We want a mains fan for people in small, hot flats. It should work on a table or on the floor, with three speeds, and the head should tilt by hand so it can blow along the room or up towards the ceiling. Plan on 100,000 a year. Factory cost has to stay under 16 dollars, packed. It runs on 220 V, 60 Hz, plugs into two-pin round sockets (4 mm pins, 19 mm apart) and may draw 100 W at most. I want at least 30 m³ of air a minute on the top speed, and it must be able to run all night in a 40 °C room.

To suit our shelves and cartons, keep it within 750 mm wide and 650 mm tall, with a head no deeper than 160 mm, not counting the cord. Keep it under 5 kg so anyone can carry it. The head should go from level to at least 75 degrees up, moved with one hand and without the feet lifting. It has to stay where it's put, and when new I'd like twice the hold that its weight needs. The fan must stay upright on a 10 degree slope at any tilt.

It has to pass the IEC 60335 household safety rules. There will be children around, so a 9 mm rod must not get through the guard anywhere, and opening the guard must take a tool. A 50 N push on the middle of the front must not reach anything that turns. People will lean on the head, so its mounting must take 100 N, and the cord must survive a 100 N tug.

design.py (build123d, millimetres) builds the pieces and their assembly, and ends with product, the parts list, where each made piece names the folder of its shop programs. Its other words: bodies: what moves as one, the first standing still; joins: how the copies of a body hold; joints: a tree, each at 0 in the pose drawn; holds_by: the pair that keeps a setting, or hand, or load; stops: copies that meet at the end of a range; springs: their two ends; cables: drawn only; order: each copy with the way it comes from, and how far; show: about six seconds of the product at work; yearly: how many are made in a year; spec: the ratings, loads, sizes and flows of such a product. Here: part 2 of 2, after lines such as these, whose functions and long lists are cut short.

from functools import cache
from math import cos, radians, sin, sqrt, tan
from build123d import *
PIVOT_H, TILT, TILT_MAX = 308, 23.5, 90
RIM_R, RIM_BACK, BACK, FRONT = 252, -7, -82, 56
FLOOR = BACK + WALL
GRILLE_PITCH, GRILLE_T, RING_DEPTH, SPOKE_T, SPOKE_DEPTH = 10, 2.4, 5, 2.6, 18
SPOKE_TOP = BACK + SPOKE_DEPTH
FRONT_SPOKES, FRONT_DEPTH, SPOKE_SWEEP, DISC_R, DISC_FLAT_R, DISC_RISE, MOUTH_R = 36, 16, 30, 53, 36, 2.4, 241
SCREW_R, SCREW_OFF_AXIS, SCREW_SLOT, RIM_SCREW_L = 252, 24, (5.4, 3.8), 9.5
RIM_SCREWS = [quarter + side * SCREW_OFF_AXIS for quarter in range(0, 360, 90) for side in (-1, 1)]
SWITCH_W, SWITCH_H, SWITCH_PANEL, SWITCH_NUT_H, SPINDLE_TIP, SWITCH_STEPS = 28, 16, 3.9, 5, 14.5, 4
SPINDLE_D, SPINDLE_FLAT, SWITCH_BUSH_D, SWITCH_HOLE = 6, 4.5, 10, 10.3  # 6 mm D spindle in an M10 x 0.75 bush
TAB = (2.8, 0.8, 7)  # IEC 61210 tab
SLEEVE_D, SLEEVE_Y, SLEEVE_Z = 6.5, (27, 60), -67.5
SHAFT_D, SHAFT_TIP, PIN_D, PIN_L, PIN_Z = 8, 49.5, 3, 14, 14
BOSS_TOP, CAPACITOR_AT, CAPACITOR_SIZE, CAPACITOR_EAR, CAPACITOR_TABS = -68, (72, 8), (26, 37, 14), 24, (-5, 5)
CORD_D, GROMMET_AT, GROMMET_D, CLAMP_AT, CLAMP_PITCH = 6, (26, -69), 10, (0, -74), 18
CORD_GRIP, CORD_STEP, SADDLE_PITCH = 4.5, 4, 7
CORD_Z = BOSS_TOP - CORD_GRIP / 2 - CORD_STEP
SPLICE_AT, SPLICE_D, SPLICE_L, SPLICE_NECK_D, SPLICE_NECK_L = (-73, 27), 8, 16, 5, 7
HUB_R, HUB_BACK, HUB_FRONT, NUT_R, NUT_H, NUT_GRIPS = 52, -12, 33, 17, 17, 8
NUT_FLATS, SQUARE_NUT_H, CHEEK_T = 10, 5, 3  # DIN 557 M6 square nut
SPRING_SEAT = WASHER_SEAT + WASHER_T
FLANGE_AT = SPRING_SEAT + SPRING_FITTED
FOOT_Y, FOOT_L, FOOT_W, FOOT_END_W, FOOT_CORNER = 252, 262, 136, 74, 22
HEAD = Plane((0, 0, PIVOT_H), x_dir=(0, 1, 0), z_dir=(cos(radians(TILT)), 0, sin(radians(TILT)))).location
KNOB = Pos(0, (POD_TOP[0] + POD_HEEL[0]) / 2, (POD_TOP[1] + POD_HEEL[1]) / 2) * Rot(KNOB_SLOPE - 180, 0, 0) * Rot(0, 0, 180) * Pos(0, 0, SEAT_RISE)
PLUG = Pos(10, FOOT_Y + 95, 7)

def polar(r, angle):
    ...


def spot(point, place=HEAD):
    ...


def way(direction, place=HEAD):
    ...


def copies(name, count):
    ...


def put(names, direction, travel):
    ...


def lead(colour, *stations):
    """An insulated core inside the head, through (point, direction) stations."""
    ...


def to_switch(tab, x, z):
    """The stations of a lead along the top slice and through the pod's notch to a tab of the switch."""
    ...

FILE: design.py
def from_motor(core):
    """The station at which one of the motor's six leads leaves the sleeve."""
    x, z = polar(2, 60 * core)
    return (x, SLEEVE_Y[1], SLEEVE_Z + z), (0, 1, 0)


def round_room(r, turn, *angles):
    """The stations of a lead that runs round the wiring room, over its ribs, anticlockwise (1) or clockwise (-1)."""
    return [((*polar(r, angle), OVER_RIBS), (*polar(turn, angle + 90), 0)) for angle in angles]

def to_splice(side):
    """The stations of a neutral core that drops into the splice from below (-1) or above (1)."""
    x, y = SPLICE_AT
    return [((x + 2, y + 6 * side, OVER_RIBS + 1), (0, -side, 0)), ((x, y + side, FLOOR + SPLICE_L - 3), (0, 0, -1))]


AIR, KNOB_AXIS, ABOVE, BELOW = way((0, 0, 1)), way((0, 0, 1), HEAD * KNOB), [0, 0, 1], [0, 0, -1]
SIDES = [[0, -1, 0], [0, 1, 0]]
SHEATH_END, LEAD_Z, OVER_RIBS = (CLAMP_AT[0] - 20, CLAMP_AT[1], CORD_Z), BACK + RING_DEPTH + 2, SPOKE_TOP + 2.5
PIVOT_PARTS = ["Pivot spring", "Pivot bush", "Pivot screw", "Pivot cap"]
MOTOR = "capacitor fan motor 71 x 25, 220 V 60 Hz 90 W, 1350 rpm anticlockwise at the shaft end, 3 speeds, vented, on steel feet, sleeved flying leads, 8 mm shaft with cross pin and M8 end, with thermal fuse 130 C"
SWITCH = "rotary switch 0-1-2-3 with detents, turns all round, 250 V 3 A"
BLACK = "#1c1c1e plastic"

product = {
    "name": "Tilting turbo fan",
    "yearly": 100000,
    "pieces": {
        "Stand": {"folder": "stand", "material": "PP", "finish": BLACK},
        "Foot": {"folder": "foot", "material": "PP", "finish": BLACK},
        "Foot pad": {"folder": "foot_pad", "material": "rubber", "finish": "black rubber"},
        "Rear housing": {"folder": "rear_housing", "material": "PP V0", "finish": BLACK},
        "Front grille": {"folder": "front_grille", "material": "PP", "finish": BLACK},
        "Impeller": {"folder": "impeller", "material": "PP", "finish": BLACK},
        "Impeller nut": {"folder": "impeller_nut", "material": "PP", "finish": BLACK},
        "Knob": {"folder": "knob", "material": "ABS", "finish": BLACK},
        "Switch cover": {"folder": "switch_cover", "material": "PP V0", "finish": BLACK},
        "Wiring cover": {"folder": "wiring_cover", "material": "PP V0", "finish": BLACK},
        "Cord clamp": {"folder": "cord_clamp", "material": "PA6 V0", "finish": BLACK},
        "Friction washer": {"folder": "friction_washer", "material": "rubber NBR", "finish": "black rubber"},
        "Pivot spring": {"folder": "pivot_spring", "material": "spring steel", "finish": "steel"},
        "Pivot bush": {"folder": "pivot_bush", "material": "acetal (POM)", "finish": "white plastic"},
        "Pivot cap": {"folder": "pivot_cap", "material": "PP", "finish": BLACK},
        "Motor": {"bought": MOTOR, "material": "steel", "finish": "zinc steel", "grams": 1280},
        "Motor shaft": {"bought": MOTOR, "material": "steel", "finish": "steel", "grams": 50,
                        "threads": [{"male": True, "d": SHAFT_D, "pitch": 1.25, "from": [0, 0, SHAFT_TIP], "to": [0, 0, HUB_FRONT - 3]}]},
        "Capacitor": {"bought": "run capacitor CBB61 2 uF 450 V", "material": "PP", "finish": "black plastic", "grams": 22},
        "Switch": {"bought": SWITCH, "material": "PA6 V0", "finish": "white plastic", "grams": 16,
                   "threads": [{"male": True, "d": SWITCH_BUSH_D, "pitch": 0.75, "from": [0, 0, SWITCH_NUT_H + 0.5], "to": [0, 0, -SWITCH_PANEL]}]},
        "Switch spindle": {"bought": SWITCH, "material": "PA6 V0", "finish": "white plastic", "grams": 2},
        "Splice": {"bought": "insulated closed-end crimp connector 2 x 0.75 mm2, 300 V", "material": "PA6 V0", "finish": "white plastic", "grams": 1},
        "Grommet": {"bought": "cable grommet 6 x 10", "material": "rubber", "finish": "black rubber", "grams": 1},
        "Plug": {"bought": "mains plug EN 50075, 250 V 2.5 A, moulded on a round H05VV-F 2 x 0.75 mm2 cord, 6 mm across", "material": "PVC", "finish": "black plastic", "grams": 25},
        "Switch nut": {"bought": "ISO4035 M10x0.75"},  # the thin bush nut that comes with the switch
        "Pivot washer": {"bought": "ISO7089 M12"},
        "Pivot screw": {"bought": "ISO7045 M6x45"},  # with a locking patch; fills its nut before it loads the spring, and is tightened to 1.5 N m
        "Pivot nut": {"bought": "square nut DIN 557 M6", "material": "steel", "finish": "zinc steel", "grams": 3,
                      "threads": [{"male": False, "d": 6, "pitch": 1, "from": [0, 0, 0], "to": [0, 0, SQUARE_NUT_H]}]},
        "Rim screw": {"bought": f"TAPPING 3.5x{RIM_SCREW_L}"},
        **{name: {"bought": "TAPPING 3.5x13"} for name in ("Capacitor screw", "Clamp screw", "Cover screw")},
        **{name: {"bought": "TAPPING 4.2x16"} for name in ("Motor screw", "Foot screw")},
    },
    "bodies": {
        "frame": ["Stand-1", *copies("Pivot washer", 2)],
        "head": ["Rear housing-1", "Front grille-1", "Motor-1", "Capacitor-1", "Capacitor screw-1", "Grommet-1", "Cord clamp-1", "Switch-1", "Switch nut-1", "Switch cover-1",
                 "Splice-1", "Wiring cover-1", *copies("Rim screw", len(RIM_SCREWS)), *copies("Motor screw", 4), *copies("Cover screw", 5),
                 *[copy for name in ("Clamp screw", "Pivot nut", "Friction washer", *PIVOT_PARTS) for copy in copies(name, 2)]],
        "rotor": ["Motor shaft-1", "Impeller-1", "Impeller nut-1"],
        "knob": ["Switch spindle-1", "Knob-1"],
    },
    "joins": [
        ["Knob-1", "Switch spindle-1", "press"],
        ["Splice-1", "Rear housing-1", "press"],
        ["Grommet-1", "Rear housing-1", "snap"],
        *[[f"Pivot cap-{k}", f"Pivot bush-{k}", "snap"] for k in (1, 2)],
        *[[pad, f"Foot-{k // 2 + 1}", "press"] for k, pad in enumerate(copies("Foot pad", 4))],
    ],
    "joints": [
        {"name": "tilt", "type": "hinge", "on": "frame", "moves": "head", "at": [0, 0, PIVOT_H], "axis": SIDES[0], "range": [-TILT, TILT_MAX - TILT], "holds_by": ["Friction washer-1", "Stand-1"]},
        {"name": "spin", "type": "hinge", "on": "head", "moves": "rotor", "at": [0, 0, PIVOT_H], "axis": AIR},
        {"name": "speed", "type": "hinge", "on": "head", "moves": "knob", "at": spot((0, 0, 0), HEAD * KNOB), "axis": KNOB_AXIS, "holds_by": ["Switch spindle-1", "Switch-1"]},
    ],
    # Each leg's keel stops its own lug, so both sides share the load
    "stops": [{"joint": "tilt", "at": end, "between": ["Rear housing-1", "Stand-1"]} for end in (-TILT, TILT_MAX - TILT)],

    "springs": [{"copy": f"Pivot spring-{k + 1}", "from": ["frame", [0, side * SPRING_SEAT, PIVOT_H]], "to": ["head", [0, side * FLANGE_AT, PIVOT_H]]} for k, side in enumerate((-1, 1))],
    # Wiring
    "cables": [
        {"d": CORD_D, "finish": "black plastic", "through": [
            ["frame", spot((-42, 0, 0), PLUG), [-1, 0, 0]], ["frame", [-FOOT_L / 2 - CORD_D, FOOT_Y, CORD_D / 2], [0, -1, 0]], ["frame", [-95, 165, CORD_D / 2], [1, -1, 0]], ["frame", [-82, 90, 20], [0.1, -1, 0.8]],
            ["head", spot((GROMMET_AT[0], -150, BACK - 8)), way((0, 1, 0))], ["head", spot((*GROMMET_AT, BACK - 2)), AIR], ["head", spot((*GROMMET_AT, FLOOR + 1)), AIR],
            *[["head", spot((CLAMP_AT[0] + x, CLAMP_AT[1], CORD_Z + step)), way((-1, 0, 0))] for x, step in ((SADDLE_PITCH, 0), (0, CORD_STEP), (-SADDLE_PITCH, 0))],
            ["head", spot(SHEATH_END), way((-1, 0, 0))]]},
        lead("brown", (SHEATH_END, (-1, 0, 0)), *round_room(64, -1, 238, 205, 165, 135), *to_switch(0, -1.5, LEAD_Z)),
        lead("blue", (SHEATH_END, (-1, 0, 0)), *round_room(68, -1, 238, 205, 182), *to_splice(-1)),
        lead("blue", from_motor(3), *round_room(68, 1, 112, 140), *to_splice(1)),
        *[lead(colour, from_motor(core), *to_switch(tab, x, LEAD_Z + z)) for colour, core, tab, x, z in (("white", 2, 1, -1.5, 2.2), ("grey", 4, 2, 1.5, 2.2), ("red", 5, 3, 1.5, 0))],
        *[lead("yellow", from_motor(core), *round_room(67 + x / 3, -1, 72, 48), (spot((x, CAPACITOR_SIZE[1] / 2 + TAB[2], CAPACITOR_SIZE[2] / 2), Pos(*CAPACITOR_AT, FLOOR)), (0, -1, 0)))
          for core, x in enumerate(CAPACITOR_TABS)],
    ],
    "order": [
        {"put": ["Stand-1"]},
        *[put([foot], BELOW, 30) for foot in copies("Foot", 2)],
        put(copies("Foot screw", 4), BELOW, 45),
        put(copies("Foot pad", 4), BELOW, 10),
        {"group": "head", "steps": [
            {"put": ["Rear housing-1"]},
            put(["Motor-1", "Motor shaft-1"], AIR, 110),
            put(copies("Motor screw", 4), AIR, 130),
            put(["Capacitor-1"], AIR, 110),
            put(["Capacitor screw-1"], AIR, 110),
            put(["Grommet-1"], way((0, 0, -1)), 10),
            put(["Cord clamp-1"], AIR, 110),  # the cord is threaded in first
            put(copies("Clamp screw", 2), AIR, 110),
            {"put": ["Switch-1", "Switch spindle-1"], "path": [way((0, 0, -21), HEAD * KNOB), list(Vector(AIR) * 110)]},
            put(["Switch nut-1"], KNOB_AXIS, 25),
            put(["Knob-1"], KNOB_AXIS, 25),
            put(["Splice-1"], AIR, 110),
            put(["Wiring cover-1", "Switch cover-1"], AIR, 110),  # the leads are plugged on and laid in their notches first
            put(copies("Cover screw", 5), AIR, 110),
            put(copies("Pivot nut", 2), AIR, 40),
            put(["Impeller-1"], AIR, 80),
            put(["Impeller nut-1"], AIR, 20),
            put(["Front grille-1"], AIR, 45),
            put(copies("Rim screw", len(RIM_SCREWS)), AIR, 60),
            *[put([f"Friction washer-{k + 1}"], side, 10) for k, side in enumerate(SIDES)]]},
        put(["@head"], ABOVE, 320),  # the rounded tops of the legs lead it down into their cradles
        *[put([f"{name}-{k + 1}"], side, 60) for k, side in enumerate(SIDES) for name in ("Pivot washer", *PIVOT_PARTS)],
        put(["Plug-1"], ABOVE, 20),  # it is moulded on the cord and comes with the head
    ],
    "show": [
        {"move": {"speed": 90}, "seconds": 0.6},
        {"move": {"spin": 1080}, "seconds": 1.5, "steady": True},
        {"move": {"tilt": 35, "spin": 2160}, "seconds": 1.5, "steady": True},
        {"move": {"tilt": -TILT, "spin": 3600}, "seconds": 2, "steady": True},
        {"move": {"tilt": 0, "spin": 4320}, "seconds": 1, "steady": True},
    ],
    "spec": {"volts": 220, "watts": 90, "loads": [
        {"joint": "tilt", "newtons": 100},
        {"on": "Front grille-1", "newtons": 50, "way": way((0, 0, -1)), "at": spot((0, 0, FRONT + DISC_RISE))}]},
}
